**Kick-off: 25 kN electric linear actuator**

Builders of farm and construction machines want to drop hydraulic cylinders where one or two movements don't justify a pump. We will offer them a rod-style electric linear actuator. Plan for 4,000 a year.

**Work**
- 25 kN in push and pull, 300 mm stroke, 16 mm/s at full load. Load acts along the rod.
- 32 kN at starting and when standing.
- 48 V supply, 15 A when running at full load.
- 8,000 double strokes at full load.

**Fit**
- 16 mm pins at both ends. The rear bracket is a 12 mm tongue, the front one a clevis 46 mm wide inside. Neither may be twisted by the drive.
- Retracted, at most 630 mm between pins.
- Body within 115 mm wide and 240 mm high; at most 16 kg.

**Safety and control**
- It holds its load with the supply off. One stop line must halt and hold it whatever the software does.
- With the supply dead, a pull cable lets a full load down at no more than 30 mm/s. The cable ends in an M4 stud; its bracket takes two M3 screws 21 mm apart.
- A fitter can also drive the rod both ways with a hand tool.
- Control electronics inside, commanded by CAN or switched inputs.
- Position reported in steps of 0.5 mm or finer; force reported at rest too.

**Environment**
- IP67 at rest, IP66 while moving.
- 500 h of salt spray; starts at -30 °C.

**Means**
We have machining, grinding, welding, sheet-metal work and assembly in house. Outside suppliers cover castings, forgings, extrusions, plastics, rubber, gears, springs, electronics and finishing.

# The design

**What the load asks of the drive**

The output is 25 kN × 0.016 m/s = 400 W, from a 720 W supply. Static parts are sized at 32 kN, either way.

1. **A ball screw, with a brake.** A sliding screw at about 40% efficiency, behind gears at 94%, would take 400 / (0.4 × 0.94) = 1,060 W. A ball screw at 90% takes 473 W at the motor shaft. It runs back under load, so it needs a brake.

2. **25 mm screw, 10 mm lead.** A double stroke is 60 turns. The thrust bearings are rated 24.5 kN, so (24.5/25)³ × 10⁶ / 60 = 15,700 double strokes; the 29 kN nut gives 26,000. A 5 mm lead would halve the bearings' figure to 7,800, below target. The 20.8 mm core over 400 mm buckles at about 119 kN (π²EI/L²).

**Fitting motor and gears into the envelope**

3. **Motor above the screw.** In line, the 118 mm motor and 30 mm brake would stretch the 568 mm between pins to 716 mm. Above the screw, with 90 mm between axes, they lie over the cover tube's end.

4. **Three spur stages, 34.2:1.** Two equal stages need 5.85:1 each; with a 14-tooth, module 1.5 last pinion the wheel has 82 teeth and is 125 mm across, wider than the body may be. Stages of 16:45, 14:45 and 14:53 at modules 1, 1.25 and 1.5 keep the largest wheel to 81.6 mm. Gears are case-hardened 16MnCr5.
   - Needed at 25 kN: 44.2 Nm at the screw, 1.37 Nm at the motor.
   - Given: 1.6 Nm at 3,300 rpm, which is 29.1 kN before key and seal friction, and 16.1 mm/s.
   - Starting at 32 kN takes 1.8 Nm for a moment.

**Keeping thrust out of the castings**

5. **A steel path from screw to rear pin.** Thrust through the rear cover would load a 4 mm cast wall at every stroke. Instead, two 60° angular contact bearings (52 kN static) stand back to back on a shoulder in a 42CrMo4 sleeve, which screws onto the rear fork. The shoulder and the spacer between the inner rings are both 8.5 mm, ground within ±0.005 mm to hold the preload. The steady bearing ahead of the output gear floats axially.

6. **A 44.45 mm stainless rod, 35 mm bore.** The front adapter is threaded in and seal-welded; the nut carrier is butt-welded behind. Nominal stresses at 32 kN:
   - fork through its pin hole, 194 mm²: 165 MPa in pull
   - screw at its thread undercut, 266 mm²: 120 MPa in pull
   - sleeve neck, 282 mm²: 114 MPa
   - rod's front neck, 291 mm²: 110 MPa in push
   - adapter's spigot neck, 335 mm²: 96 MPa in pull
   - rear face of the collar behind the screw's shoulder, 134 mm²: 240 MPa of pressure in push

7. **Four acetal keys take the screw's torque.** Left to the brackets, 44 Nm would twist them. The keys run between rails in the tube, so the torque closes inside the housing. Each flank bears on 3.4 × 36 mm: 44 Nm / (4 × 27.7 mm) = 400 N, or 3.2 MPa.

**Stopping, holding and moving without power**

8. **Brake on the motor shaft.** On the screw it would have to hold 51 Nm at 32 kN; before the gears that is 1.5 Nm, against its 4 Nm. The stop line alone feeds the brake coil and the bridge's gate drivers.

9. **Pull release.** A spring-returned rod lifts the brake's hand lever. Of its 5.5 mm travel the first 1.5 mm is free, so the release can't hold the brake partly open. The motor then generates into a 5.6 ohm resistor. A full stroke at 25 kN returns at most 7.5 kJ × 0.9 × 0.94 = 6.3 kJ; the resistor takes 7 kJ.

10. **Hand drive.** Behind a plug, a 6 mm key turns the motor shaft against the closed brake, which holds when the hand lets go.

**Knowing position and force**

11. **Magnets and gauges.** Eight magnets in the output gear pass two Hall switches: 32 edges a turn, 0.31 mm each on average. A magnet in the nut carrier works a switch at each end of the stroke, which also resets the count. Hard stops lie 2.5 mm beyond. Two strain gauges on the sleeve's neck read force, also at rest.

**A sealed case that breathes**

12. **Extruded tube, cast housings.** One 6063 section gives the 66.6 mm cover tube its key rails, screw ports and limit-board slot. Housing, gear case, rear cover and lid are A380 castings, since their bosses and bearing seats would otherwise be cut from large blocks. The rod displaces 0.47 litres per stroke, so a membrane vent equalises pressure.

13. **Acetal rod bush, bored 44.75 mm.** Over 50 K of cooling it shrinks 0.25 mm and the rod 0.04 mm, which leaves 0.09 mm on the diameter at -30 °C; the tolerances of both must stay within that.

**Making, at 4,000 a year**

- Die casting: the A380 parts, plus front cap and top cover in zinc. Walls need draft; seats and at least one face of each joint are machined; the top cover's rim stays as cast.
- Extrusion: cover tube, sawn, faced, tapped and anodised.
- Turning: rod, adapters, carrier, sleeve, stops, spacers, rod bush, tip guide, hand-drive socket, release rod and nipple. Rod surface, spacer faces and sleeve seats are ground.
- Coiling: release spring.
- Hobbing: all gears, then hardening and ground bores or journals.
- Moulding: guide keys, 16,000 a year, gated on an end flat clear of their pockets.
- Die cutting: gaskets and thermal pad.
- Bought: motor, brake, ball screw, bearings, seals, resistor, vent, connectors and fasteners. The boards are our own layouts.

**Leads**

No lead travels with the rod. Supply and control enter at a sealed socket in the top cover's rear wall. Motor, brake and limit leads stay in the housing; sensor and resistor leads pass the gear case wall in grommets.

**Assembly and service**

1. Bolt the tube to the housing from inside; slide in the limit board.
2. Fit motor, brake, resistor and release rod to the gear case; slide this group into the housing.
3. Weld the rod group, bore its pin hole last so that it lies parallel to the rear one, and join it to the screw.
4. Insert rod and screw from the front; fit the cap.
5. From the rear, fit the meshed gears, thrust bearings, gauged sleeve, lock nut and fork, then the cover.
6. Plug the leads into the controller with the lid beside the housing; close the lid.
7. Calibrate force and test for leaks.

Four screws free the front cap, which slides off over the rod's eye for new seals. The lid gives access to the controller.

**Check against the brief**

| Target | Verdict |
|---|---|
| 25 kN, 16 mm/s | met by calculation: 29.1 kN before key and seal friction, 16.1 mm/s |
| 32 kN | met in the sections above: 165 MPa at most, and 240 MPa on the collar's face, against about 650 MPa yield for 42CrMo4, which must be ordered quenched and tempered; 110 MPa in the rod against 190 MPa for 304; the ball nut's static rating and the gear teeth are still to be tested |
| 300 mm stroke | met: 305 mm between hard stops |
| 48 V, 15 A | met if motor and bridge together exceed 66% (473 / 720 W); to be tested |
| 8,000 double strokes | estimated 10,000 for nut and bearings together; gears, keys and seals to be tested |
| 630 mm between pins | met: 568 mm |
| 115 × 240 mm | met: 101 × 214 mm |
| 16 kg | met: 14.0 kg |
| Pins and brackets | met: 16.2 mm holes, 12.2 mm slot, 44.5 mm eye; no drive torque outside |
| Hold; stop line | met: brake 4 Nm against 1.5 Nm; independent of software |
| Cable and bracket | met: M4 nipple, M3 holes 21 mm apart |
| Lowering at 30 mm/s | missed: estimated 26 mm/s while the resistor circuit works, to be tested, but not safe if it fails, see below |
| Hand drive | missed at full load: it raises about 18 kN of the 25, see below |
| CAN or switched inputs | wired for both, through the socket's six signal contacts; commands to be tested |
| Position 0.5 mm | 0.31 mm on average; the widest step, estimated at 0.48 mm, to be tested |
| Force at rest | provided; accuracy to be tested |
| IP67, IP66, salt spray, -30 °C | to be tested; the bush stays free within its 0.09 mm; the fork's zinc plating must be specified for 500 h, such as zinc-nickel |
| 4,000 a year | processes suit it; not costed |

Weak spots, all still open. The changes named below aren't in the model yet: it still has the 5 Nm hand-key limit and lacks the centrifugal brake.
- The hand key is limited to 5 Nm and the brake takes 4, so it can raise only about 18 kN. For 25 kN the limit must rise before release to at least 4 + 1.37 = 5.4 Nm plus the brake's scatter; the drive socket's grip on the motor shaft must be sized for that, and the end stops for the harder push when the brake is weak.
- Lowering relies on the resistor circuit; there is no mechanical governor. If that circuit fails, pulling the cable drops the load, so before release the motor shaft needs a centrifugal brake that runs free at 3,300 rpm and holds 25 kN below 30 mm/s; its torque, heat and room in the housing have to be worked out.
- At full stroke, bush and keys span only 68 mm, so side load must stay off the rod. What pin friction and the body's own weight put on them has to be worked out; if it is too much, the span must grow.
- A full-speed run into a hard stop adds the rotor's energy to the 32 kN; that needs a test, and first a sum of the peak from the rotor's inertia and the drive's stiffness. Both stops sit on the screw, so the peak bypasses the thrust bearings' balls; above the ball nut's static rating or the lock nut's 69 kN, the stops need spring washers.

design.py (build123d, millimetres) builds the pieces and their assembly, and ends with product, the parts list, where each made piece names the folder of its shop programs. Its other words: bodies: what moves as one, the first standing still; joins: how the copies of a body hold; joints: a tree, each at 0 in the pose drawn; stops: copies that meet at the end of a range; couples: gears, screws, belts and cables; followers: pushed along until they touch; springs: their two ends; cables: drawn only; order: each copy with the way it comes from, and how far; show: about six seconds of the product at work; stands: false if it is held, hung or bolted down; mounted: what a wall, door or bench holds; carries: the load of its use; yearly: how many are made in a year; spec: the ratings, loads, sizes and flows of such a product; drives: what moves each axis; tools: tool points with their payload; unit: two parts of one bought reducer or screw; tolerances: datums, sizes and fits that matter, by piece. Part 1 of 3:

FILE: design.py
"""Rod-style electric linear actuator: 25 kN, 300 mm stroke, 48 V.

X runs along the rod toward the rear and is 0 on the face that carries the cover tube. Round pieces are
built along their own Z, which points to the rear in the product.
"""
import functools
import math

from build123d import *


# ---- Axes and stations along X
STROKE, OVERRUN = 300, 2.5  # from each limit switch on to the hard stop
Z_SCREW, Z_MOTOR = 47, 137
GASKET, GAP = 0.5, 0.4  # flat gaskets, free and squeezed
X_EYE_END, X_EYE, X_ROD_END = -435.8, -422, -406.8
X_CAP, X_TUBE = -388.8, -358
X_NOSE, X_HOUSING, X_COVER, X_BACK, X_DOME = -161.7, 36.6, 69, 96, 131
X_CASE, X_CASE_END, X_CAP_END = X_HOUSING + GAP, X_COVER - GAP, X_TUBE - GAP
X_PIN = X_ROD_END + STROKE + 252.8  # rear pin

# ---- Cover tube and front cap
TUBE, LAND, SHOULDER, SHOULDER_R = 66.6, 39, 27.6, 4
TUBE_WALL, GUIDE_R, CHANNEL, GUIDE_RIB, PORT_R = 3.3, 25.5, 10.4, 3, 5.2
PORTS = [(side * 26.2, z) for z in (20.4, -26.8) for side in (-1, 1)]  # measured from the screw's axis
TUBE_DOWELS, TUBE_DOWEL, DOWEL_PAD, SLIP = [(side * 19, -28) for side in (-1, 1)], 3, 3.6, 0.03  # they line the tube up with housing and cap
CAP_POCKET, CAP_POCKET_R, CAP_MOUTH, CAP_DRAFT = 3.4, 5.9, 47, 0.6
CAP_WALL, CAP_HUB, CAP_LAND, BUSH_FLANGE = 2, 54, 45.2, 1.5
CAP_BORE, WIPER_GROOVE, SEAL_GROOVE, ROD_SEAL = 50.8, (2, 6.5), (8.3, 15.3), 6.35  # glands for 1 3/4 x 2 inch seals, from the cap's face

# ---- Motor housing, gear case and rear cover
Z_TOP, Z_WIDEST, HALF_WIDTH, FLANK_R = 200, 78, 50.5, 1200
NOSE_HALF, NOSE_FLANK_R, NOSE_LEAN, NOSE_R, Z_CREASE = 46.8, 1520, 13, 18, 110
Z_CHIN, Z_THROAT, THROAT_R, Z_FOOT = 78, 76, 8, 2.1
BEVEL_HALF, BEVEL_SKEW = 44.1, 0.5
DRAFT, INNER_DRAFT, WALL, STOCK = 1, 1.8, 4.4, 0.5  # walls and machining stock
INSET = (X_COVER - X_HOUSING) * math.tan(math.radians(DRAFT))
SLOT_HALF, Z_TAIL, BLEND = 26, 198.5, 0.8
WING = [(96, 200), (107.6, 195), (115, 184), (127, 100), (131, 20), (125.3, 6.4), (112, 0.8)]
WING_WALL, DOME_D = 2.6, 74

# ---- Lid and top cover
Z_LID, Z_GROOVE, Z_SEAT, Z_TONGUE, Z_PLINTH = 200.6, 198.4, 194.6, 186, 201.3
TOP_GASKET, Z_RIM = 2, Z_PLINTH + 1.3  # closed-cell foam, free, and squeezed under the top cover's cast rim
LID_HALF, TONGUE_HALF, X_TONGUE, X_LID, SEAM = 40.5, 35.5, -134.5, -130, 0.25
CORD, CORD_GROOVE, CORD_X, CORD_HALF, CORD_R = 1.5, (2, 1.1), (-131.2, 32.8), 34.3, 6  # the lid's O-ring, its groove and its centre line
GROOVES, GROOVE_PITCH, GROOVE = 14, 4.55, 2.8
LID_SCREWS = [(-121.5 + 49.1 * k, side * 37.8) for k in range(4) for side in (-1, 1)]
Z_LID_SCREW, LID_SPOT, LID_PADS, LID_CHANNEL, Z_CHANNEL = 199.3, 7.2, [(-28, -23), (-28, 23)], 45, 197
X_TOP, TOP_LENGTH, TOP_WIDTH, TOP_R, Z_TOP_COVER = 1.5, 45, 67, 5, 211
X_HOOD, HOOD_WIDTH, Z_HOOD, HOOD_SEAM = 67.5, 35, 214, (0.8, 0.4)
TOP_SCREWS, Z_TOP_SCREW = [(36.5, -13.4), (36.5, 13.4)], 209.4
TOP_WALL, TOP_POST, Z_POST, POST_SEAL = 2, 8.2, Z_TOP_SCREW - 4, 0.78
SOCKET_WIDTH, SOCKET_HEIGHT, SOCKET_FOOT = 26, 8.4, 8

# ---- Rod, plug and brake release
ROD_D, EYE_D, PIN_HOLE, PIN_CHAMFER = 44.45, 44.5, 16.2, 1.5  # a 1 3/4 inch rod; holes for 16 mm pins
WELD_NECK, BEAD, BEAD_RISE, WELD_TAPER = 42.6, 2.8, 0.5, 6.5
PLUG_RECESS, X_PLUG, PLUG_THREAD = 26, -151, 16
RELEASE, BRACKET_PITCH, NIPPLE_D, NIPPLE_LENGTH, NIPPLE_FLATS = (28, 99.5), 21, 7.4, 11.5, (6, 7)  # for a 6 mm spanner

# ---- Gear train, 34.2:1: (module, pinion teeth, wheel teeth) from the motor on
STAGES = [(1, 16, 45), (1.25, 14, 45), (1.5, 14, 53)]
SHIFT, BACKLASH = 0.3, 0.06
CENTRES = [m * (pinion + wheel) / 2 for m, pinion, wheel in STAGES]
SCREW, MOTOR, SECOND_ANGLE = (0, Z_SCREW), (0, Z_MOTOR), 104.5
SECOND = (CENTRES[2] * math.cos(math.radians(SECOND_ANGLE)), Z_SCREW + CENTRES[2] * math.sin(math.radians(SECOND_ANGLE)))
SPAN = math.dist(SECOND, MOTOR)
FIRST_ANGLE = math.atan2(Z_MOTOR - SECOND[1], -SECOND[0]) - math.acos((CENTRES[1] ** 2 + SPAN**2 - CENTRES[0] ** 2) / (2 * CENTRES[1] * SPAN))
FIRST = (SECOND[0] + CENTRES[1] * math.cos(FIRST_ANGLE), SECOND[1] + CENTRES[1] * math.sin(FIRST_ANGLE))
X_WALL, X_FRONT_ROW, X_REAR_ROW, X_JOURNAL = 41, 42, 54.5, 71
PINION_WIDTH, PINION_BORE = 12, 8
FIRST_WIDTH, FIRST_HUB, FIRST_SEAT = 10, 4, 12
SECOND_WIDTH, SECOND_SEAT = 11.5, 14
OUTPUT_WIDTH, OUTPUT_HUB = 15, 5
KEYS = {8: (2, 8, 1.2, 1), 12: (4, 10, 2.5, 1.8), 14: (5, 10, 3, 2.3), 20: (6, 18, 3.5, 2.8)}  # DIN 6885 A by shaft: width, length, depth in shaft, in hub
B608, B6000, B6805, B7603020 = (8, 22, 7), (10, 26, 8), (25, 37, 7), (20, 52, 15)  # bore, outside, width
PRESS, K5, SEAT_FIT, BOND, END_FLOAT = 0.03, 0.006, 0.01, 0.03, 0.3  # fits of wheels, journals, sliding bearing seats and the glued pinion

# ---- Inside of the castings
FOOT_WALL, FOOT_BORE, NOSE_WALL, X_PLUG_BOSS, X_RELEASE_BOSS = 5, 47, 4, -144.5, -150
X_WINDOW, X_WINDOW_END, WINDOW_HALF, Z_RAIL, LUG_HALF, LID_BOSS = -129, 29.5, 32.3, 185.9, 17, 3.6
X_LUG, LUG_NOSE, RAIL_POCKET, STEADY_FLOAT = LID_SCREWS[-1][0] - LID_BOSS, 3, (36.6, 40, 6), 0.6
GROMMET_BORE, GROMMET_HOLE, GROMMET_BARB, GROMMET_HEAD = 4, 12, 13.3, 16  # a lead's plug passes the hole before the slit grommet goes in
LONG_BOLTS = [(side * y, z) for y, z in ((39, 5.8), (41.5, 72), (22, 190.1)) for side in (-1, 1)]
SHORT_BOLTS = [(side * y, z) for y, z in ((39.8, 140), (35.6, 194.2)) for side in (-1, 1)]
DOWELS, BOLT_BOSS, TAPPED_BOSS, DOWEL_BOSS = [(-24, 5.2), (44.8, 61)], 5.2, 4.2, 4
X_MOTOR, X_DISH, DISH_D, PILOT_D, GROMMETS = 29, 33.5, 60, 30, [(26, 84), (-31, 168)]
MOTOR_SCREWS = [(23, math.degrees(math.atan2(FIRST[1] - Z_MOTOR, FIRST[0])) + 45 + 90 * k) for k in range(4)]  # radius, angle
BACK_WALL, X_FLANGE, VENT = 4, 126, (0, 160)
RESISTOR_Y, RESISTOR_Z, RESISTOR_HEIGHT, RESISTOR_FOOT = (-20, 40), (149, 173, 183), 30, 3
RESISTOR_SCREWS, X_RESISTOR_BOSS = [(y, 177.5) for y in (-12, 26)], 32
LOCK_WASHER = (4.4, 7.6, 1.8)  # a wedge-locking pair for M4, which holds on the hot resistor: bore, outside, thickness

# ---- Ball screw and what it moves
SCREW_D, LEAD, BALL, JOURNAL, TIP_D = 25, 10, 4.76, 20, 16
NUT_D, NUT_LENGTH, NOSE_THREAD, NOSE_LENGTH = 43, 52, 38, 15
X_COLLAR = 26
X_NUT = X_COLLAR - OVERRUN - NUT_LENGTH
ROD_THREAD, ROD_THREAD_LENGTH, ROD_BORE = 38, 16, 35
CARRIER_D, CARRIER_SPIGOT, SPIGOT_LENGTH, WELD_BEVEL = 51, 38, 8, 1.5
X_ROD, X_CARRIER_BODY, X_CARRIER_END = -60, -54, -OVERRUN - 1
X_CARRIER = X_ROD - SPIGOT_LENGTH
X_TIP = X_NUT - NOSE_LENGTH - STROKE - OVERRUN
TIP_FLANGE, TIP_SLEEVE, TIP_GUIDE, TIP_STUD, EYE_BORE = 5, 25, 9, 20.6, 29
TIP_STOP = TIP_FLANGE + TIP_GUIDE + 0.2
# 44 Nm on four greased keys, each with a flank of 3.4 x 36: 3.2 MPa, and 0.05 MPa m/s at full speed
X_GUIDE, GUIDE_WIDTH, GUIDE_LENGTH, GUIDE_SEAT, GUIDE_HEIGHT, BUSH_PLAY = -28, 10, 46, 22.6, 7.25, 0.15
GUIDE_PRESS = 0.1  # a key's foot is this much wider than its pocket, so that it stays in while the rod is handled
GUIDE_FLAT = GUIDE_LENGTH / 2 - 1  # from a key's middle to the flat on one end, which keeps the gate's vestige clear of the pocket

# ---- Limit switches: a magnet in the carrier, and a strip of board in a slot of the tube
X_LIMIT_MAGNET, LIMIT_REACH, LIMIT_DROP, LIMIT_WIDTH, LIMIT_TAIL, LIMIT_SLOT = -48, 6, 13.5, 10, 14, 2
X_LIMITS = (X_LIMIT_MAGNET + LIMIT_REACH, X_LIMIT_MAGNET - STROKE - LIMIT_REACH)  # each closes at its end of the stroke, and stays so up to the hard stop
Y_LIMIT = TUBE / 2 - TUBE_WALL - LIMIT_SLOT / 2

# ---- Thrust bearings, force sleeve and rear fork
SHIM, SPACER = 1, X_REAR_ROW - OUTPUT_HUB - X_WALL
PRELOAD_BAND = 0.005  # spacer and shoulder are ground to length, plus or minus this, which keeps the matched pair's preload
X_THRUST = X_REAR_ROW + OUTPUT_WIDTH + SHIM
X_SHOULDER = X_THRUST + B7603020[2]
X_LOCK = X_SHOULDER + SPACER + B7603020[2]  # the bearings stand back to back on the sleeve's shoulder, which is as long as the spacer between them
X_NECK, X_GAUGE, X_ADAPTER, X_SCREW_END = 97.5, 108, 115, 119.7
X_SLEEVE_END, LOCK_NUT, TAKE_UP = X_FLANGE - 3, (32, 10), 1.5  # the nut's thread runs on under the ring
SLEEVE_D, NECK_D, NECK_BORE, SHOULDER_BORE, SLEEVE_THREAD, GAUGE_ANGLES = 59.5, 57.6, 54.4, 45, 54, (50, 230)
FORK_D, FORK_SLOT, FORK_END, FORK_DEPTH, ADAPTER_PCD = 35, 12.2, 16.1, 29.9, 45
ADAPTER_SCREWS = (45, 135, 225, 315)  # a square pattern, so that the fork can be set turned by 90 degrees

# ---- Motor, brake, manual drive and release
MOTOR_D, MOTOR_LENGTH, SHAFT_D, FRONT_SHAFT = 76, 118, 10, 43
X_BRAKE = X_MOTOR - MOTOR_LENGTH
BRAKE_D, BRAKE_LENGTH, BRAKE_SCREWS = 66, 30, [(28.5, angle) for angle in (30, 150, 270)]
X_SOCKET, SOCKET_LENGTH, SOCKET_SEAT, SOCKET_D = -141, 20, 11, 19.5
X_LEVER, LEVER, RELEASE_TRAVEL, RELEASE_D, RELEASE_BODY, RELEASE_STUD = -108, 2.5, 5.5, 6, 8, 6
RELEASE_SLACK = 1.5  # at rest the pulling clip stands clear of the lever, so that the brake always closes fully
RELEASE_R, RELEASE_ANGLE = math.dist(RELEASE, MOTOR), math.degrees(math.atan2(RELEASE[1] - Z_MOTOR, RELEASE[0]))
X_CLIPS, X_RELEASE_SEAL, RELEASE_CONE = (X_LEVER - 7, X_LEVER + LEVER / 2 + RELEASE_SLACK), X_NOSE + 7.5, 3  # one clip seats the spring, the other pulls the lever
X_TAIL, TAIL_FLATS, TAIL_ROOM = X_CASE + 1, (4.5, 10.5), 0.5  # the rod's flat tail slides in a slot of the gear case, which keeps it from turning
TAIL_TURN = math.degrees(math.atan2(FIRST[1] - RELEASE[1], FIRST[0] - RELEASE[0]))

# ---- Boards
BOARD, Z_BOARD, BOARD_X, BOARD_HALF = 1.6, 189.5, (-112, 6), 31
BOARD_SCREWS = [(x, side * 26.5) for x in (BOARD_X[0] + 5, BOARD_X[1] - 6) for side in (-1, 1)]
BRIDGE_X, BRIDGE_ROWS, PAD, PAD_SQUEEZE = (-94, -56), (-21, -11), 2, 0.4
X_SENSOR, MAGNET_R, SENSOR_POSTS, HALL_PITCH = 49, 28, (-13, 23), 5.5
HEADERS = {  # mouth on the controller (x, y), the way it faces, then depth, width, height and the plug's length
    "Power": ((BOARD_X[1], -1), (1, 0, 0), 13, 10, 5.2, 7),
    "Control": ((BOARD_X[1], 14), (1, 0, 0), 7.6, 13.9, 4.8, 3),
    "Resistor": ((BOARD_X[1], -15.5), (1, 0, 0), 14, 10, 5.2, 7),
    "Phase": ((BOARD_X[0], -13), (-1, 0, 0), 13, 12, 5.2, 7),
    "Brake": ((BOARD_X[0], 1), (-1, 0, 0), 7.6, 5.9, 4.8, 3),
    "Hall": ((BOARD_X[0], 13), (-1, 0, 0), 7.6, 11.9, 4.8, 3),
    "Sensor": ((-13, 27), (0, 0, -1), 6, 13.9, 4.5, 2.5),
    "Limit": ((-26.5, 27), (0, 0, -1), 6, 9.9, 4.5, 2.5),
    "Gauge": ((31, GROMMETS[0][1]), (1, 0, 0), 4.2, 8.3, 4.3, 2),  # on the position board, at (y, z)
}
POWER_PINS = [(HEADERS[name][0][0] + dx, HEADERS[name][0][1] + dy)
              for name, dx, row in (("Power", -13.1, (-2.5, 2.5)), ("Resistor", -14.1, (-2.5, 2.5)), ("Phase", 13.2, (-3.5, 0, 3.5))) for dy in row]
X_LEAD_CLIP, CLIP_ANGLE, CLIP_HEIGHT, LEAD_R, SERVICE_LOOP = -18, 36, 4.4, MOTOR_D / 2 + 2.3, 60
X_OUTLET, PHASE_ANGLE, HALL_ANGLE = X_MOTOR - 14, 117, 68  # where the motor's leads leave it
X_LIMIT_LEAD, Z_WALL_CLIPS = 14, (118, 160)


# ---- Helpers
def across(x, y=0, z=0):
    """The plane square to the rod at x; its own x and y are the product's Y and Z."""
    return Plane(origin=(x, y, z), x_dir=(0, 1, 0), z_dir=(1, 0, 0))


def slope(degrees):
    return math.tan(math.radians(degrees))


def polar(centre, radius, degrees):
    return centre[0] + radius * math.cos(math.radians(degrees)), centre[1] + radius * math.sin(math.radians(degrees))


def rounded(sketch, radius):
    """The largest face of a sketch, with its sharp corners filleted."""
    face = sketch.faces().sort_by(SortBy.AREA)[-1]

    def sharp(vertex):
        spot = Vector(vertex)
        ways = [edge.tangent_at(t) for edge in face.edges() for t in (0, 1) if (edge.position_at(t) - spot).length < 1e-4]
        return abs(ways[0].dot(ways[1])) < 0.999

    return face.fillet_2d(radius, [v for v in face.vertices() if sharp(v)])


def drafted(sketch, plane, amount, draft=0, nose=0):
    """A flat outline, set on a plane and extruded; it narrows by the draft as it goes, and nose rounds its far edges."""
    with BuildPart(mode=Mode.PRIVATE) as part:
        for face in sketch.faces():
            face = plane * face
            extrude(face if face.normal_at().dot(plane.z_dir) * amount > 0 else -face, amount=abs(amount), taper=draft)
        if nose:
            fillet(part.edges().group_by(Axis(plane.origin, plane.z_dir * amount), tol_digits=3)[-1], nose)
    return part.part


def peg(plane, diameter, amount, draft=0):
    """A round boss, pin or hole from a plane's origin."""
    way = Plane(plane.origin, plane.x_dir, plane.z_dir * math.copysign(1, amount))
    if draft:
        return Solid.make_cone(diameter / 2, diameter / 2 - abs(amount) * slope(draft), abs(amount), way)
    return Solid.make_cylinder(diameter / 2, abs(amount), way)


def tapped(plane, size, thread, drilled):
    """A blind tapped hole: the thread at its major diameter, then the tap drill and its point."""
    way, core = math.copysign(1, thread), TAP_DRILL[size] / 2
    return plane * turned([(0, 0), (size / 2, 0), (size / 2, thread), (core, thread), (core, way * drilled), (0, way * (drilled + core / slope(59)))])


def turned(profile):
    """A solid of revolution about Z from (radius, z) corners."""
    with BuildPart(mode=Mode.PRIVATE) as part:
        with BuildSketch(Plane.XZ):
            Polygon(*profile, align=None)
        revolve(axis=Axis.Z)
    return part.part


def box_outline(u0, u1, v0, v1, radius=0):
    with BuildSketch(mode=Mode.PRIVATE) as sketch:
        with Locations(((u0 + u1) / 2, (v0 + v1) / 2)):
            if radius:
                RectangleRounded(abs(u1 - u0), abs(v1 - v0), radius)
            else:
                Rectangle(abs(u1 - u0), abs(v1 - v0))
    return sketch.sketch


def mirrored(half):
    """A symmetric outline from the corners of its right half, counter-clockwise."""
    with BuildSketch(mode=Mode.PRIVATE) as sketch:
        Polygon(*half, *[(-u, v) for u, v in reversed(half)], align=None)
    return sketch.sketch


TAP_DRILL = {3: 2.5, 4: 3.3, 5: 4.2, 6: 5}


# ---- Outlines
def barrel(half, radius, bottom, top):
    """The case's section: flat below and above, between two arched flanks."""
    def flank(z):
        return half - radius + math.sqrt(radius**2 - (z - Z_WIDEST) ** 2), z

    with BuildSketch(mode=Mode.PRIVATE) as sketch:
        with BuildLine():
            right = [flank(bottom), flank((bottom + top) / 2), flank(top)]
            left = [(-y, z) for y, z in reversed(right)]
            ThreePointArc(*right)
            Line(right[-1], left[0])
            ThreePointArc(*left)
            Line(left[-1], right[0])
        make_face()
    return sketch.sketch


def case_outline(under_lid=False):
    """Gear case and rear cover at their joint, with the cable slot on top."""
    with BuildSketch(mode=Mode.PRIVATE) as sketch:
        add(rounded(barrel(HALF_WIDTH, FLANK_R, 0, Z_TOP + INSET), 1.5))
        add(box_outline(-SLOT_HALF, SLOT_HALF, Z_SEAT, Z_HOOD, 1.5), mode=Mode.SUBTRACT)
        if under_lid:
            add(box_outline(-LID_HALF - SEAM, LID_HALF + SEAM, Z_TAIL, Z_HOOD), mode=Mode.SUBTRACT)
    return sketch.sketch


def tube_outline():
    """Square, with both top corners rebated."""
    half = TUBE / 2
    with BuildSketch(mode=Mode.PRIVATE) as sketch:
        add(mirrored([(half, -half), (half, SHOULDER), (LAND / 2, SHOULDER), (LAND / 2, half)]))
        fillet([v for v in sketch.vertices() if abs(v.X) > LAND / 2 + 1 and v.Y > 0], SHOULDER_R)
    return rounded(sketch.sketch, 1)


def top_outline(inset=0):
    """The top cover with its hood, from above."""
    with BuildSketch(mode=Mode.PRIVATE) as sketch:
        add(box_outline(X_TOP + inset, X_TOP + TOP_LENGTH - inset, inset - TOP_WIDTH / 2, TOP_WIDTH / 2 - inset, max(TOP_R - inset, 1.5)))
        add(box_outline(X_TOP + TOP_LENGTH / 2, X_HOOD - inset, inset - HOOD_WIDTH / 2, HOOD_WIDTH / 2 - inset, 1.5))
    return rounded(sketch.sketch, 1)


def nose_x(z):
    return X_NOSE + (z - Z_CREASE) * slope(NOSE_LEAN)


# ---- Skin
def bevel():
    """What the band round the tube's throat takes off the near flank."""
    plane = Plane.XZ.offset(BEVEL_HALF).rotated((0, 0, -BEVEL_SKEW))
    with BuildPart(mode=Mode.PRIVATE) as part:
        for depth, x, z_rear, z_front, radius in ((-1, -5.3, 70, 69.6, 3), (8, 42, 118, 146, 45)):
            with BuildSketch(plane.offset(depth)) as section:
                Polygon((X_NOSE - 8, -10), (x, -10), (x, z_rear), (X_NOSE - 8, z_front), align=None)
                fillet(section.vertices().group_by(Axis.X)[-1].sort_by(Axis.Y)[-1], radius)
        loft(ruled=True)
    return part.part


@functools.cache
def housing_skin(stock=0):
    with BuildPart(mode=Mode.PRIVATE) as part:
        loft([across(X_NOSE - 1) * barrel(NOSE_HALF, NOSE_FLANK_R, -5, Z_TOP + 5).face(),
              across(X_HOUSING + 1) * barrel(HALF_WIDTH - INSET, FLANK_R, -5, Z_TOP + 5).face()], ruled=True)
        with BuildSketch(Plane.XZ) as side:
            Polygon((X_HOUSING + stock, INSET), (X_HOUSING + stock, Z_TOP), (nose_x(Z_TOP), Z_TOP), (X_NOSE, Z_CREASE), (X_NOSE, Z_CHIN), (0, Z_THROAT), (0, Z_FOOT), align=None)
            fillet(side.vertices().sort_by_distance((nose_x(Z_TOP), Z_TOP, 0))[0], NOSE_R)
            fillet(side.vertices().sort_by_distance((0, Z_THROAT, 0))[0], THROAT_R)
        extrude(amount=HALF_WIDTH + 5, both=True, mode=Mode.INTERSECT)
        fillet([edge for edge in part.edges() if abs(edge.center().Y) > TONGUE_HALF and edge.center().Z > Z_CHIN and edge.center().X < 0], BLEND)
        add([bevel(), bevel().mirror(Plane.XZ)], mode=Mode.SUBTRACT)
        # room for the tube's end, and a channel over its land
        add(drafted(box_outline(-TUBE / 2 - 1.2, TUBE / 2 + 1.2, 0, SHOULDER + 1.1, SHOULDER_R), across(-12, 0, Z_SCREW), 12, 1.5), mode=Mode.SUBTRACT)
        add(drafted(box_outline(-LAND / 2 - 2.6, LAND / 2 + 2.6, 0, TUBE / 2 + 2.7, 3), across(X_NOSE - 1, 0, Z_SCREW), 1 - X_NOSE, 0.7), mode=Mode.SUBTRACT)
    return part.part


@functools.cache
def cover_skin():
    """A shallow tub between two rounded wings, with a dome over the force sleeve."""
    with BuildPart(mode=Mode.PRIVATE) as part:
        add(drafted(case_outline(), across(X_COVER - STOCK), X_DOME + 2 - X_COVER, DRAFT))
        with BuildSketch(Plane.XZ):
            with BuildLine():
                lift = [(WING[0][0], WING[0][1] + 0.3), *WING[1:-1], (WING[-1][0], WING[-1][1] - 0.3)]
                for k in (0, 2, 4):
                    ThreePointArc(*lift[k:k + 3])
                Polyline(lift[-1], (lift[-1][0], -5), (X_COVER - 5, -5), (X_COVER - 5, Z_HOOD), (lift[0][0], Z_HOOD), lift[0])
            make_face()
        extrude(amount=HALF_WIDTH + 5, both=True, mode=Mode.INTERSECT)
        # the back between the wings, the dome and its ribs
        add(drafted(barrel(HALF_WIDTH - 1 - WING_WALL, FLANK_R, -10, Z_HOOD), across(X_DOME + 2), X_BACK - X_DOME - 2, 1.2, 0.5), mode=Mode.SUBTRACT)
        dome = peg(across(X_BACK, 0, Z_SCREW), DOME_D, X_DOME - X_BACK, 1.5)
        add(dome.fillet(4, dome.edges().filter_by(GeomType.CIRCLE).sort_by(Axis.X)[-1:]))
        add(drafted(box_outline(2.5 - HALF_WIDTH, HALF_WIDTH - 2.5, -2.4, 2.4), across(X_BACK, 0, Z_SCREW), 22, 2))
    return part.part


def lid_outline():
    """The lid and its tongue from above."""
    with BuildSketch(mode=Mode.PRIVATE) as sketch:
        add(box_outline(X_LID, X_CASE_END + 10, -LID_HALF, LID_HALF, 3))
        add(box_outline(X_NOSE, 0, -TONGUE_HALF, TONGUE_HALF))
        add(box_outline(X_CASE_END, X_BACK, -HALF_WIDTH, HALF_WIDTH), mode=Mode.SUBTRACT)
    return sketch.sketch


@functools.cache
def lid_skin(stock=0):
    under = Z_SEAT + GAP
    with BuildPart(mode=Mode.PRIVATE) as part:
        add(drafted(lid_outline(), Plane.XY.offset(Z_TONGUE), Z_LID + 1 - Z_TONGUE, 0.6))
        add(under_tongue(), mode=Mode.SUBTRACT)
        with BuildSketch(Plane.XZ) as side:
            Polygon((X_BACK, Z_TONGUE - 1), (X_BACK, Z_LID), (nose_x(Z_LID), Z_LID), (nose_x(Z_TONGUE - 1), Z_TONGUE - 1), align=None)
            fillet(side.vertices().sort_by_distance((nose_x(Z_LID), Z_LID, 0))[0], NOSE_R)
        extrude(amount=HALF_WIDTH, both=True, mode=Mode.INTERSECT)
        # cooling grooves
        with BuildSketch(across(X_NOSE)):
            with Locations(*[((k - (GROOVES - 1) / 2) * GROOVE_PITCH, Z_GROOVE) for k in range(GROOVES)]):
                add(rounded(mirrored([(GROOVE / 2 - 0.3, 0), (GROOVE / 2 + 0.3, 2 * (Z_LID - Z_GROOVE))]), 0.8))
        extrude(amount=X_TOP + TOP_R - X_NOSE, mode=Mode.SUBTRACT)
        add([peg(Plane((x, y, under + 1)), 10, Z_LID - under - 1, 3) for x, y in LID_PADS])
        # cable channel, and the plinth under the top cover
        add(drafted(box_outline(X_HOUSING, X_BACK, -LID_CHANNEL / 2, LID_CHANNEL / 2), Plane.XY.offset(Z_LID), Z_CHANNEL - Z_LID, 5), mode=Mode.SUBTRACT)
        add(drafted(top_outline(-0.3), Plane.XY.offset(under + 1), Z_PLINTH + stock - under - 1, 2.5))
        add(lid_underside(), mode=Mode.SUBTRACT)
    return part.part


def under_tongue():
    """What rounds the tongue's lower corners."""
    with BuildPart(mode=Mode.PRIVATE) as part:
        with BuildSketch(across(X_NOSE - 40)):
            add(box_outline(-2 * HALF_WIDTH, 2 * HALF_WIDTH, Z_TONGUE - 10, Z_TONGUE + 2.2))
            add(box_outline(-TONGUE_HALF - 0.1, TONGUE_HALF + 0.1, Z_TONGUE, Z_HOOD, 2.9), mode=Mode.SUBTRACT)
        extrude(amount=X_LID - X_NOSE + 38)
    return part.part


def lid_underside():
    """All that lies under the lid: behind the tongue, and higher beside the tail."""
    under, low = Z_SEAT + GAP, Z_TONGUE - 10
    with BuildPart(mode=Mode.PRIVATE) as part:
        with BuildSketch(Plane.XZ):
            Polygon((X_TONGUE - (under - low) * slope(3), low), (X_DOME, low), (X_DOME, under), (X_TONGUE, under), align=None)
        extrude(amount=2 * HALF_WIDTH, both=True)
        for side in (-1, 1):
            add(drafted(box_outline(X_HOUSING - 0.2, X_DOME, side * (SLOT_HALF - 0.8), side * 2 * HALF_WIDTH), Plane.XY.offset(under), Z_TAIL + 0.3 - under, 3))
    return part.part


@functools.cache
def top_cover_skin():
    foot, end = Z_RIM, X_TOP + TOP_LENGTH
    with BuildPart(mode=Mode.PRIVATE) as hood:
        add(drafted(box_outline(end - 8, X_HOOD, -HOOD_WIDTH / 2, HOOD_WIDTH / 2, 1.5), Plane.XY.offset(foot), Z_HOOD + 1 - foot, 2))
        with BuildSketch(Plane.XZ) as side:
            Polygon((end - 6, foot), (X_HOOD + 0.9, foot), (X_HOOD - 1, Z_HOOD), (end + 12, Z_HOOD), (end + 4, Z_TOP_COVER), (end - 6, Z_TOP_COVER), align=None)
            fillet(side.vertices().sort_by_distance((X_HOOD, Z_HOOD, 0))[0], 3)
            fillet([v for v in side.vertices() if end < v.X < end + 13], 8)
        extrude(amount=HOOD_WIDTH, both=True, mode=Mode.INTERSECT)
    with BuildPart(mode=Mode.PRIVATE) as part:
        add(drafted(box_outline(X_TOP, end, -TOP_WIDTH / 2, TOP_WIDTH / 2, TOP_R), Plane.XY.offset(foot), Z_TOP_COVER - foot, 2))
        fillet(part.edges().group_by(Axis.Z)[-1], 2.5)
        add(hood.part)
        add(drafted(box_outline(end - HOOD_SEAM[0] / 2, end + HOOD_SEAM[0] / 2, -HOOD_WIDTH, HOOD_WIDTH), Plane.XY.offset(Z_TOP_COVER), -HOOD_SEAM[1], 20), mode=Mode.SUBTRACT)
    return part.part


@functools.cache
def cap_skin():
    """In the cap's own frame: its front face on z = 0."""
    length = X_CAP_END - X_CAP
    with BuildPart(mode=Mode.PRIVATE) as part:
        add(drafted(tube_outline(), Plane.XY.offset(length), -length, CAP_DRAFT))
        for u, v in PORTS:
            su, sv = math.copysign(1, u), math.copysign(1, v)
            add(drafted(box_outline(u - su * CAP_POCKET_R, u + su * 20, v - sv * CAP_POCKET_R, v + sv * 20, 5), Plane.XY, CAP_POCKET, 3), mode=Mode.SUBTRACT)
    return part.part


# ---- Castings
def bolt_bosses(bolts, more=0, boss=BOLT_BOSS):
    """Pads that tie each bolt and dowel to the nearest wall."""
    with BuildSketch(mode=Mode.PRIVATE) as sketch:
        for (y, z), half in [*((p, (TAPPED_BOSS if p in SHORT_BOLTS[:2] else boss) + more) for p in bolts), *((p, DOWEL_BOSS + more) for p in DOWELS)]:
            side, beyond = math.copysign(1, y), 30
            below = beyond if z < 2 * BOLT_BOSS else half
            above = beyond if z > Z_RAIL else 3 * half if (y, z) == DOWELS[1] else half
            inward = 3 * half if z > Z_SEAT - WALL else half
            outward = half if abs(y) < SLOT_HALF else beyond
            add(box_outline(y - side * inward, y + side * outward, z - below, z + above, 2.4 + more))
        add(box_outline(-HALF_WIDTH - 5, HALF_WIDTH + 5, -5, Z_TOP + 5), mode=Mode.INTERSECT)
    return sketch.sketch


@functools.cache
def case_mouth():
    """Inside of gear case and rear cover at their joint."""
    with BuildSketch(mode=Mode.PRIVATE) as sketch:
        add(barrel(HALF_WIDTH - WALL, FLANK_R, WALL, Z_SEAT - WALL))
        add(bolt_bosses(LONG_BOLTS + SHORT_BOLTS), mode=Mode.SUBTRACT)
    return rounded(sketch.sketch, 1.5)


def window_outline():
    """The opening under the lid, with a lug for each top bolt, whose hole stays blind."""
    with BuildSketch(mode=Mode.PRIVATE) as sketch:
        add(box_outline(X_WINDOW, X_LUG - LUG_NOSE, -WINDOW_HALF, WINDOW_HALF, 4))
        add(box_outline(0, X_WINDOW_END, -LUG_HALF, LUG_HALF))
    return rounded(sketch.sketch, 1)


def cord_line(more=0):
    """The lid's O-ring from above."""
    return box_outline(CORD_X[0] - more, CORD_X[1] + more, -CORD_HALF - more, CORD_HALF + more, CORD_R + more)


def limit_window(more=0):
    """The way for the limit board through the foot's wall and the gasket, from the screw's axis."""
    half = LIMIT_WIDTH / 2 + 0.6 + more
    return box_outline(Y_LIMIT - 2.5 - more, Y_LIMIT + 1.3 + more, -LIMIT_DROP - half, -LIMIT_DROP + half, 0.8 + more)


def room_section(half, radius, draw, low):
    """The motor's room: stepped over the tube, bevelled below, and drawn in by the core's draft."""
    def flank(z):
        return half - radius + math.sqrt(radius**2 - (z - Z_WIDEST) ** 2), z

    floor, step, roof = Z_THROAT + 3.4 + draw, LAND / 2 + 4.2 + draw, Z_RAIL - draw
    with BuildSketch(mode=Mode.PRIVATE) as sketch:
        with BuildLine():
            for side in (-1, 1):
                arc = [(side * y, z) for y, z in map(flank, (Z_CREASE, Z_MOTOR, roof))]
                Polyline((side * step, floor + 5), (side * (step + 2), floor), (side * low, floor), arc[0])
                ThreePointArc(*arc)
            Line((-step, floor + 5), (step, floor + 5))
            Line((-flank(roof)[0], roof), flank(roof))
        make_face()
    return rounded(sketch.sketch, 2)


def foot_section(half, bottom, top):
    return rounded(barrel(half, FLANK_R, bottom, top), 2)


FRONT_ROOM, REAR_ROOM = (NOSE_HALF - NOSE_WALL, FLANK_R + 100, 2.5, 38.4), (HALF_WIDTH - INSET - WALL, FLANK_R, 0, 41)
REAR_FOOT = (HALF_WIDTH - INSET - WALL + 0.9, INSET + WALL, Z_CREASE + 4)


@functools.cache
def housing_room():
    """What the main core forms."""
    end = X_HOUSING + STOCK
    with BuildPart(mode=Mode.PRIVATE) as foot:
        loft([across(FOOT_WALL) * foot_section(BEVEL_HALF - 2.1, Z_FOOT + WALL, Z_THROAT + 14), across(end) * foot_section(*REAR_FOOT)], ruled=True)
        add(drafted(bolt_bosses(LONG_BOLTS[:4], 0.55, TAPPED_BOSS), across(FOOT_WALL - 1), end + 2 - FOOT_WALL, DRAFT), mode=Mode.SUBTRACT)
    with BuildPart(mode=Mode.PRIVATE) as part:
        loft([across(X_NOSE + NOSE_WALL) * room_section(*FRONT_ROOM), across(end) * room_section(*REAR_ROOM)], ruled=True)
        split(bisect_by=Plane((X_NOSE + NOSE_WALL, 0, Z_CREASE + 3), z_dir=(1, 0, -slope(NOSE_LEAN))).offset(0.6))
        add(foot.part)
        # bosses for the plug, the release rod and its bracket screws
        add([peg(across(X_NOSE, *MOTOR), PLUG_RECESS + 7, X_PLUG_BOSS - X_NOSE, 4),
             peg(across(X_NOSE, *RELEASE), 13.5, X_RELEASE_BOSS - X_NOSE, 3.5)], mode=Mode.SUBTRACT)
        add(drafted(box_outline(-BRACKET_PITCH / 2 - 4.2, BRACKET_PITCH, -4.1, 4.1, 4), across(X_NOSE, *RELEASE), 9.5, 4), mode=Mode.SUBTRACT)
        add(peg(across(X_RELEASE_BOSS, *RELEASE), RELEASE_D + 1, -RELEASE_CONE, 15))  # leads the rod and its O-ring in
        add(peg(across(FOOT_WALL, *SCREW), FOOT_BORE + 1, -FOOT_WALL, 3.5))
        add(drafted(limit_window(0.3), across(FOOT_WALL, *SCREW), -FOOT_WALL, 3))
        add([peg(across(FOOT_WALL, y, Z_SCREW + z), 7.1, -FOOT_WALL, 3) for y, z in PORTS])
        add([peg(across(end, side * y, LONG_BOLTS[-1][1]), 4.4, depth, 3) for y, depth in ((30.5, -13), (38, -8)) for side in (-1, 1)])  # cored holes in the lugs
    return part.part


def lid_recess(stock=0):
    """The seat of the lid and of its tongue, open to the top."""
    top, lean = Z_TOP + 1, 2
    more = SEAM + (top - Z_SEAT) * slope(lean)
    with BuildPart(mode=Mode.PRIVATE) as part:
        add(drafted(box_outline(X_LID - more, X_BACK, -LID_HALF - more, LID_HALF + more, 3 + more - SEAM), Plane.XY.offset(top), Z_SEAT + stock - top, lean))
        more = SEAM + (top - Z_TONGUE) * slope(1.5)
        tongue = drafted(box_outline(X_NOSE, X_LID + 10, -TONGUE_HALF - more, TONGUE_HALF + more), Plane.XY.offset(top), Z_TONGUE - SEAM - top, 1.5)
        add(tongue.fillet(2.5, tongue.edges().filter_by(Axis.X).group_by(Axis.Z)[0]) - Pos(SEAM, 0, stock - GAP) * lid_underside())
    return part.part


def housing_window():
    """With pockets between the lid's screws, which keep the O-ring's seat thin and sound."""
    top, (inner, outer, depth) = Plane.XY.offset(Z_SEAT + STOCK), RAIL_POCKET
    screws = [x for x, _ in LID_SCREWS[::2]]
    with BuildPart(mode=Mode.PRIVATE) as part:
        add(drafted(window_outline(), top, Z_RAIL - 4 - Z_SEAT - STOCK, 3))
        for x0, x1 in zip([X_WINDOW, *(x + LID_BOSS for x in screws)], (x - LID_BOSS for x in screws)):
            add([drafted(box_outline(x0, x1, side * inner, side * outer, 1.6), top, -depth, 4) for side in (-1, 1)])
    return part.part


@functools.cache
def housing_outside():
    """The skin with stock on the joint face, and the plug's recess."""
    with BuildPart(mode=Mode.PRIVATE) as part:
        add(housing_skin(STOCK))
        add(peg(across(X_PLUG - 10, *MOTOR), PLUG_RECESS + 0.8, 10 - STOCK, 4), mode=Mode.SUBTRACT)
        fillet(part.faces().sort_by_distance((nose_x(Z_MOTOR + PLUG_RECESS), 0, Z_MOTOR + PLUG_RECESS))[0].inner_wires().edges(), BLEND)
        add(peg(across(X_PLUG - STOCK, *MOTOR), PLUG_THREAD - 2.2, X_PLUG_BOSS - X_PLUG + STOCK, 3.5), mode=Mode.SUBTRACT)
        add(peg(across(X_NOSE, *RELEASE), RELEASE_D - 0.8, X_RELEASE_BOSS - RELEASE_CONE - X_NOSE, 2), mode=Mode.SUBTRACT)
    return part.part


def make_motor_housing():
    with BuildPart() as part:
        add(housing_outside())
        for hollow in (housing_room(), lid_recess(), housing_window()):
            add(hollow, mode=Mode.SUBTRACT)
        split(bisect_by=across(X_HOUSING), keep=Keep.BOTTOM)
        with BuildSketch(Plane.XY.offset(Z_SEAT)):
            add(cord_line(CORD_GROOVE[0] / 2))
            add(cord_line(-CORD_GROOVE[0] / 2), mode=Mode.SUBTRACT)
        extrude(amount=-CORD_GROOVE[1], mode=Mode.SUBTRACT)
        add([*(tapped(across(X_HOUSING, *p), 5, -12, 13.4) for p in LONG_BOLTS),
             *(reamed(across(X_HOUSING, *p), 4, -7.5) for p in DOWELS),
             *(peg(across(0, y, Z_SCREW + z), TUBE_DOWEL, FOOT_WALL) for y, z in TUBE_DOWELS),
             *(tapped(Plane((x, y, Z_SEAT)), 3, -6.2, 7.2) for x, y in LID_SCREWS),
             *(tapped(across(X_NOSE, RELEASE[0] + side * BRACKET_PITCH / 2, RELEASE[1]), 3, 6, 7) for side in (-1, 1)),
             peg(across(X_NOSE, *RELEASE), RELEASE_D, 15),
             across(X_PLUG, *MOTOR) * turned([(0, -3), (11.5, -3), (11.5, 0), (PLUG_THREAD / 2, 0), (PLUG_THREAD / 2, 10), (0, 10)])], mode=Mode.SUBTRACT)
    return part.part


def reamed(plane, size, depth):
    """A blind dowel hole, with the drill's point behind it."""
    way, core = math.copysign(1, depth), size / 2 - 0.1
    return plane * turned([(0, 0), (size / 2 + 0.3, 0), (size / 2, way * 0.3), (size / 2, depth), (core, depth), (core, depth + way), (0, depth + way * (1 + core / slope(59)))])


def seat(plane, diameter, depth):
    """A bored seat with its lead-in."""
    lead = math.copysign(0.5, depth)
    return plane * turned([(0, -lead), (diameter / 2 + 0.5, -lead), (diameter / 2 + 0.5, 0), (diameter / 2, lead), (diameter / 2, depth), (0, depth)])


def cored_seat(plane, diameter, depth, relief):
    """The same as cast, with stock on wall and shoulder, and a relief that clears the inner ring."""
    way = math.copysign(1, depth)
    return peg(plane, diameter - 0.8, depth - way * STOCK, 3.5) + peg(plane, diameter - 3.6, depth + way * relief, 3.5)


SHAFTS = [(FIRST, B608), (SECOND, B6000)]


@functools.cache
def case_outside():
    with BuildPart(mode=Mode.PRIVATE) as part:
        add(drafted(case_outline(under_lid=True), across(X_CASE_END + STOCK), X_CASE - X_CASE_END - STOCK, DRAFT))
        add(peg(across(X_CASE, *MOTOR), DISH_D + 8, X_MOTOR - STOCK - X_CASE, 3))
        add([peg(across(X_CASE, *p), bearing[1] + 6.6, X_MOTOR + 0.8 - X_CASE, 3) for p, bearing in SHAFTS])
        add(peg(across(X_CASE, *SCREW), B6805[1] + 8, X_WALL - B6805[2] - 3 - X_CASE, 3))
        add([peg(across(X_CASE, *p), 9, X_RESISTOR_BOSS - X_CASE, 3) for p in RESISTOR_SCREWS])
        add(peg(across(X_CASE, *RELEASE), RELEASE_BODY + 6, X_MOTOR + 0.8 - X_CASE, 3))
        with BuildSketch(mode=Mode.PRIVATE) as slot:
            RectangleRounded(TAIL_FLATS[0] + 1.2, RELEASE_BODY + 1.3, 1.2, rotation=TAIL_TURN)
        add(drafted(slot.sketch, across(X_MOTOR + 0.8, *RELEASE), X_TAIL + TAIL_ROOM - X_MOTOR - 0.8, 3), mode=Mode.SUBTRACT)
        add([peg(across(X_CASE, *p), 5, 12, 3) for p in SHORT_BOLTS[:2]], mode=Mode.SUBTRACT)  # cored holes in the bosses
    return part.part


@functools.cache
def case_room():
    with BuildPart(mode=Mode.PRIVATE) as dish:
        add(peg(across(X_WALL, *MOTOR), DISH_D, X_DISH - X_WALL, 3.5))
        add([peg(across(X_DISH, *p), bearing[1] + 7, X_WALL - X_DISH, 3.5) for p, bearing in SHAFTS], mode=Mode.SUBTRACT)
    with BuildPart(mode=Mode.PRIVATE) as part:
        add(drafted(case_mouth(), across(X_CASE_END + STOCK), X_WALL - X_CASE_END - STOCK, INNER_DRAFT, 0.55))
        add(dish.part)
        add([peg(across(X_WALL, MAGNET_R, Z_SCREW + z), 7.2, X_SENSOR - X_WALL, 3.5) for z in SENSOR_POSTS], mode=Mode.SUBTRACT)
        add([*(cored_seat(across(X_WALL, *p), bearing[1], -bearing[2], 0.7) for p, bearing in SHAFTS),
             cored_seat(across(X_WALL, *SCREW), B6805[1], -B6805[2] - STEADY_FLOAT, 3 - STEADY_FLOAT),
             peg(across(X_DISH, *MOTOR), PILOT_D - 0.8, X_MOTOR - STOCK - X_DISH, 4),
             *(peg(across(X_WALL, *p), GROMMET_HOLE + 0.4, X_CASE - X_WALL, 3) for p in GROMMETS)])
    return part.part


def make_gear_case():
    with BuildPart() as part:
        add(case_outside())
        add(case_room(), mode=Mode.SUBTRACT)
        split(bisect_by=across(X_CASE_END), keep=Keep.BOTTOM)
        split(bisect_by=across(X_MOTOR))
        add([*(seat(across(X_WALL, *p), bearing[1] + SEAT_FIT, -bearing[2]) for p, bearing in SHAFTS),
             seat(across(X_WALL, *SCREW), B6805[1] + SEAT_FIT, -B6805[2] - STEADY_FLOAT),  # this ring floats, so that no thrust reaches the case
             seat(across(X_MOTOR, *MOTOR), PILOT_D, X_DISH - X_MOTOR),
             *(peg(across(X_CASE, *p), 5.5, X_COVER - X_CASE) for p in LONG_BOLTS),
             *(peg(across(X_MOTOR, *polar(MOTOR, *p)), 5.5, X_DISH - X_MOTOR) for p in MOTOR_SCREWS),
             *(peg(across(X_CASE, *p), 4, X_COVER - X_CASE) for p in DOWELS),
             *(tapped(across(X_CASE_END, *p), 5, -14.2, 16.5) for p in SHORT_BOLTS),
             *(peg(across(X_WALL, *p), 4, X_RESISTOR_BOSS - X_WALL) for p in RESISTOR_SCREWS),
             *(tapped(across(X_SENSOR, MAGNET_R, Z_SCREW + z), 3, -5.5, 7) for z in SENSOR_POSTS)], mode=Mode.SUBTRACT)
    return part.part


@functools.cache
def cover_room():
    floor, start = X_BACK - BACK_WALL, X_COVER - STOCK
    with BuildSketch(mode=Mode.PRIVATE) as bosses:
        for p, bearing in SHAFTS:
            with Locations(p):
                Circle(bearing[1] / 2 + 3.6)
        with Locations(SECOND):
            Rectangle(CENTRES[1], 4.6, rotation=math.degrees(FIRST_ANGLE), align=(Align.MIN, Align.CENTER))
        for p, bearing in SHAFTS:
            add(box_outline(p[0], math.copysign(HALF_WIDTH, p[0]), p[1] - 2.3, p[1] + 2.3))
    with BuildPart(mode=Mode.PRIVATE) as part:
        add(drafted(case_mouth(), across(start), floor - start, 2, 0.55))
        add(drafted(rounded(bosses.sketch, 1.5), across(floor), X_JOURNAL - floor, 2), mode=Mode.SUBTRACT)
        add(peg(across(floor, *VENT), 20, -2.6, 10), mode=Mode.SUBTRACT)
        well = peg(across(floor, *SCREW), DOME_D - 2 * WALL, X_FLANGE - STOCK - floor, 1.6)
        add(well.fillet(1, well.edges().filter_by(GeomType.CIRCLE).sort_by(Axis.X)[-1:]))
        add([*(cored_seat(across(X_JOURNAL, *p), bearing[1], bearing[2] + END_FLOAT, floor - X_JOURNAL - bearing[2]) for p, bearing in SHAFTS),
             peg(across(X_FLANGE - STOCK, *SCREW), FORK_D - 0.8, X_DOME - X_FLANGE + STOCK, 4),
             peg(across(floor - 2.6, *VENT), 9.9, BACK_WALL + 2.6, 3.5)])
    return part.part


def make_rear_cover():
    with BuildPart() as part:
        add(cover_skin())
        add(cover_room(), mode=Mode.SUBTRACT)
        split(bisect_by=across(X_COVER))
        add(peg(across(X_FLANGE, *SCREW), SLEEVE_D + 1.5, -2), mode=Mode.SUBTRACT)
        add([*(seat(across(X_JOURNAL, *p), bearing[1] + SEAT_FIT, bearing[2] + END_FLOAT) for p, bearing in SHAFTS),
             seat(across(X_FLANGE, *SCREW), FORK_D, X_DOME - X_FLANGE),
             peg(across(X_BACK, *VENT), 12, -10),
             *(peg(across(X_DOME, *polar(SCREW, ADAPTER_PCD / 2, a)), 4.5, -8) for a in ADAPTER_SCREWS),
             *(peg(across(X_COVER, *p), 5.5, X_BACK - X_COVER) for p in LONG_BOLTS + SHORT_BOLTS),
             *(reamed(across(X_COVER, *p), 4, 7.5) for p in DOWELS)], mode=Mode.SUBTRACT)
    return part.part


@functools.cache
def lid_casting():
    under = Z_SEAT + GAP
    with BuildPart(mode=Mode.PRIVATE) as part:
        add(lid_skin(STOCK))
        # the wiring compartment, its window and the top cover's posts
        add(drafted(compartment(), Plane.XY.offset(Z_PLINTH + STOCK), Z_GROOVE - Z_PLINTH - STOCK, 5, 0.8), mode=Mode.SUBTRACT)
        add(drafted(box_outline(X_TOP + 8, X_WINDOW_END, -LUG_HALF, LUG_HALF, 4), Plane.XY.offset(Z_GROOVE), under - Z_GROOVE, 5), mode=Mode.SUBTRACT)
        add([peg(Plane((x, y, Z_GROOVE)), TOP_POST, Z_POST - Z_GROOVE, 3) for x, y in TOP_SCREWS])
        add(drafted(lid_land(), Plane.XY.offset(under), -GAP - STOCK, 8))
        # posts and cooling rails for the controller
        add([peg(Plane((x, y, under)), 7, Z_BOARD - under, 3) for x, y in BOARD_SCREWS])
        add([drafted(box_outline(*BRIDGE_X, y - 3, y + 3, 2), Plane.XY.offset(under), Z_BOARD + PAD - PAD_SQUEEZE - under, 5) for y in BRIDGE_ROWS])
        for x, y in LID_SCREWS:
            side = math.copysign(1, y)
            spot = box_outline(x - LID_SPOT / 2, x + LID_SPOT / 2, y - side * LID_SPOT / 2, y + side * 10, LID_SPOT / 2 - 0.1)
            add(drafted(spot, Plane.XY.offset(Z_LID), Z_LID_SCREW - Z_LID, 8), mode=Mode.SUBTRACT)
    return part.part

def lid_land():
    """The milled band that lies on the housing and squeezes the O-ring."""
    half = [(X_HOUSING - 0.6, LID_HALF - 0.2), (X_LID + 4, LID_HALF - 0.2), (X_TONGUE + 0.9, TONGUE_HALF - 4.5)]
    with BuildSketch(mode=Mode.PRIVATE) as sketch:
        Polygon(*half, *[(x, -y) for x, y in reversed(half)], align=None)
        fillet(sketch.vertices(), 1)
        add(box_outline(X_WINDOW, X_WINDOW_END + 0.5, -WINDOW_HALF, WINDOW_HALF, 2), mode=Mode.SUBTRACT)
    return sketch.sketch


def compartment():
    with BuildSketch(mode=Mode.PRIVATE) as sketch:
        add(box_outline(X_TOP + 3, X_HOUSING - 3, 3 - TOP_WIDTH / 2, TOP_WIDTH / 2 - 3))
        add(box_outline(X_LUG, X_TOP + TOP_LENGTH - 3, 3.5 - SLOT_HALF, SLOT_HALF - 3.5))
        add(box_outline(X_LUG, X_HOOD - SOCKET_FOOT, 3 - HOOD_WIDTH / 2, HOOD_WIDTH / 2 - 3))
    return rounded(sketch.sketch, 2)


def make_lid():
    with BuildPart() as part:
        add(lid_casting())
        skim = drafted(top_outline(-1), Plane.XY.offset(Z_PLINTH), 1).cut(*[peg(Plane((x, y, Z_GROOVE)), TOP_POST + 1, 10) for x, y in TOP_SCREWS])
        add([skim, drafted(lid_land(), Plane.XY.offset(Z_SEAT), -1),
             *(peg(Plane((x, y, Z_SEAT)), 3.4, Z_LID - Z_SEAT) for x, y in LID_SCREWS),
             *(tapped(Plane((x, y, Z_POST)), 3, -6.8, 7.8) for x, y in TOP_SCREWS),
             *(tapped(Plane((x, y, Z_BOARD)), 3, 5.3, 6.3) for x, y in BOARD_SCREWS)], mode=Mode.SUBTRACT)
    return part.part


@functools.cache
def top_cover_room():
    foot = Plane.XY.offset(Z_RIM)
    with BuildPart(mode=Mode.PRIVATE) as part:
        add(drafted(top_outline(TOP_WALL), foot, Z_TOP_COVER - TOP_WALL - foot.origin.Z, 3, 0.5))
        add(drafted(box_outline(X_HOOD - 9.5, X_HOOD - TOP_WALL, TOP_WALL - HOOD_WIDTH / 2, HOOD_WIDTH / 2 - TOP_WALL, 1.5), foot, Z_HOOD - 1.8 - foot.origin.Z, 3))
        add(drafted(box_outline(X_HOOD - 5, X_HOOD + 2, -SOCKET_WIDTH / 2, SOCKET_WIDTH / 2), foot, SOCKET_HEIGHT, 3))  # notch for the socket
        add([peg(Plane((x, y, Z_TOP_COVER)), 9.6, Z_POST - Z_TOP_COVER, 5) for x, y in TOP_SCREWS], mode=Mode.SUBTRACT)
        add([peg(Plane((x, y, Z_POST)), 5.6, POST_SEAL, 5) for x, y in TOP_SCREWS])  # for the screws' O-rings
    return part.part


def make_top_cover():
    with BuildPart() as part:
        add(top_cover_skin())
        add(top_cover_room(), mode=Mode.SUBTRACT)
        for x, y in TOP_SCREWS:
            add([peg(Plane((x, y, Z_TOP_COVER)), 6.8, Z_TOP_SCREW - Z_TOP_COVER, 5), peg(Plane((x, y, Z_TOP_SCREW)), 3.6, Z_POST - Z_TOP_SCREW, 3)], mode=Mode.SUBTRACT)
    return part.part


def port_pad(u, v, radius):
    """The metal round a screw port, out to its corner."""
    su, sv = math.copysign(1, u), math.copysign(1, v)
    return box_outline(u - su * radius, u + su * 20, v - sv * radius, v + sv * 20, radius)


def dowel_pad(u, v):
    """The metal round a dowel, out to the nearest screw port."""
    su = math.copysign(1, u)
    return box_outline(u - su * DOWEL_PAD, u + su * 20, v + DOWEL_PAD, v - 20, DOWEL_PAD)


def tube_inside():
    """The tube's hollow, round its screw ports, the rails that guide the keys and a T-slot on each side."""
    half, land, slot = TUBE / 2 - TUBE_WALL, LAND / 2 - TUBE_WALL, LIMIT_WIDTH / 2 + 0.3
    with BuildSketch(mode=Mode.PRIVATE) as sketch:
        add(mirrored([(half, -half), (half, SHOULDER - TUBE_WALL), (land, SHOULDER - TUBE_WALL), (land, half)]))
        add([*(port_pad(u, v, PORT_R) for u, v in PORTS), *(dowel_pad(u, v) for u, v in TUBE_DOWELS)], mode=Mode.SUBTRACT)
        with PolarLocations(GUIDE_R + 3, 4), Locations((0, (CHANNEL + GUIDE_RIB) / 2), (0, -(CHANNEL + GUIDE_RIB) / 2)):
            Rectangle(6, GUIDE_RIB, mode=Mode.SUBTRACT)
        for side in (-1, 1):
            add(box_outline(side * GUIDE_R, side * TUBE, -half, -CHANNEL / 2), mode=Mode.SUBTRACT)
            with Locations((side * Y_LIMIT, -LIMIT_DROP)):
                Rectangle(LIMIT_SLOT, 2 * slot)
            add(box_outline(side * (GUIDE_R - 1), side * Y_LIMIT, 1.2 - slot - LIMIT_DROP, slot - 1.2 - LIMIT_DROP))
    return sketch.sketch


CAP_LENGTH, DOWEL_DEPTH = X_CAP_END - X_CAP, 7.5


@functools.cache
def cap_room():
    joint = Plane.XY.offset(CAP_LENGTH)
    with BuildSketch(mode=Mode.PRIVATE) as pockets:
        half = TUBE / 2 - CAP_WALL
        add([box_outline(CAP_WALL - LAND / 2, LAND / 2 - CAP_WALL, 0, half), box_outline(-half, half, -half, PORTS[0][1] - PORT_R - 0.4)])
        Circle(CAP_HUB / 2, mode=Mode.SUBTRACT)
        add([*(port_pad(u, v, PORT_R + 0.4) for u, v in PORTS[2:]), *(box_outline(u - math.copysign(DOWEL_PAD, u), 2 * u, PORTS[2][1] + PORT_R + 0.4, -TUBE) for u, _ in TUBE_DOWELS)], mode=Mode.SUBTRACT)
    with BuildPart(mode=Mode.PRIVATE) as part:
        add([drafted(rounded(face, 1.5), joint, CAP_POCKET + 2 - CAP_LENGTH, 1.2, 0.6) for face in pockets.faces()])
        add(peg(joint, CAP_BORE - 0.5, SEAL_GROOVE[0] + STOCK - CAP_LENGTH, 1.05))
        add(peg(Plane.XY.offset(SEAL_GROOVE[0] + STOCK), CAP_LAND - 0.5, WIPER_GROOVE[0] - SEAL_GROOVE[0], 2))
        add([peg(Plane((u, v, CAP_LENGTH)), 7.4, CAP_POCKET - CAP_LENGTH, 1.1) for u, v in PORTS])
    return part.part


def cap_outside():
    return cap_skin() - peg(Plane.XY, CAP_MOUTH + 0.2, WIPER_GROOVE[0] + STOCK, 3)


def make_front_cap():
    with BuildPart() as part:
        add(cap_outside())
        add(cap_room(), mode=Mode.SUBTRACT)
        # the wiper's groove, the land, the bore for seal and bush, and the recess for the bush's flange
        add([peg(Plane.XY.offset(WIPER_GROOVE[0]), CAP_BORE, WIPER_GROOVE[1] - WIPER_GROOVE[0]),
             peg(Plane.XY, CAP_LAND, CAP_LENGTH),
             seat(Plane.XY.offset(CAP_LENGTH - BUSH_FLANGE), CAP_BORE, SEAL_GROOVE[0] + BUSH_FLANGE - CAP_LENGTH),
             peg(Plane.XY.offset(CAP_LENGTH), CAP_HUB + 0.4, -BUSH_FLANGE),
             *(reamed(Plane((u, v, CAP_LENGTH)), TUBE_DOWEL, -DOWEL_DEPTH) for u, v in TUBE_DOWELS)], mode=Mode.SUBTRACT)
    return part.part


def tube_section():
    with BuildSketch(mode=Mode.PRIVATE) as sketch:
        add(tube_outline())
        add(rounded(tube_inside(), 0.5), mode=Mode.SUBTRACT)
        with Locations(*PORTS):
            Circle(TAP_DRILL[6] / 2, mode=Mode.SUBTRACT)
    return sketch.sketch


TUBE_LENGTH, PORT_THREAD = -X_TUBE - GAP, 17


def make_cover_tube():
    with BuildPart() as part:
        extrude(tube_section(), amount=TUBE_LENGTH, dir=(0, 0, 1))
        for z, way in ((0, 1), (TUBE_LENGTH, -1)):
            add([*(peg(Plane((u, v, z)), 6, way * PORT_THREAD) for u, v in PORTS),
                 *(reamed(Plane((u, v, z)), TUBE_DOWEL + SLIP, way * DOWEL_DEPTH) for u, v in TUBE_DOWELS)], mode=Mode.SUBTRACT)
    return part.part


# ---- Gaskets and pad
def gasket(outside, inside, holes, thickness=GASKET):
    with BuildPart() as part:
        with BuildSketch():
            add(outside)
            add(inside, mode=Mode.SUBTRACT)
            for places, diameter in holes:
                with Locations(*places):
                    Circle(diameter / 2, mode=Mode.SUBTRACT)
        extrude(amount=thickness)
    return part.part


def make_tube_gasket():
    return gasket(tube_outline(), limit_window(), [([(0, 0)], CAP_BORE), (PORTS, 6.4), (TUBE_DOWELS, TUBE_DOWEL + 0.2)])


def make_housing_gasket():
    with BuildSketch() as mouth:
        add(barrel(HALF_WIDTH - WALL, FLANK_R, WALL, Z_RAIL - 0.6))
        add(bolt_bosses(LONG_BOLTS[:4]), mode=Mode.SUBTRACT)
    return gasket(rounded(barrel(HALF_WIDTH - INSET, FLANK_R, INSET, Z_SEAT - 0.1), 1.5), rounded(mouth.sketch, 1.5), [(LONG_BOLTS, 5.5), (DOWELS, 4.2)])


def make_cover_gasket():
    return gasket(rounded(case_outline(), 0.5), case_mouth(), [(LONG_BOLTS + SHORT_BOLTS, 5.5), (DOWELS, 4.2)])


def make_top_gasket():
    return gasket(top_outline(), compartment(), [], TOP_GASKET)


def make_thermal_pad():
    with BuildPart() as part:
        with BuildSketch():
            RectangleRounded(BRIDGE_X[1] - BRIDGE_X[0] + 2, BRIDGE_ROWS[1] - BRIDGE_ROWS[0] + 8, 2)
        extrude(amount=PAD)
    return part.part
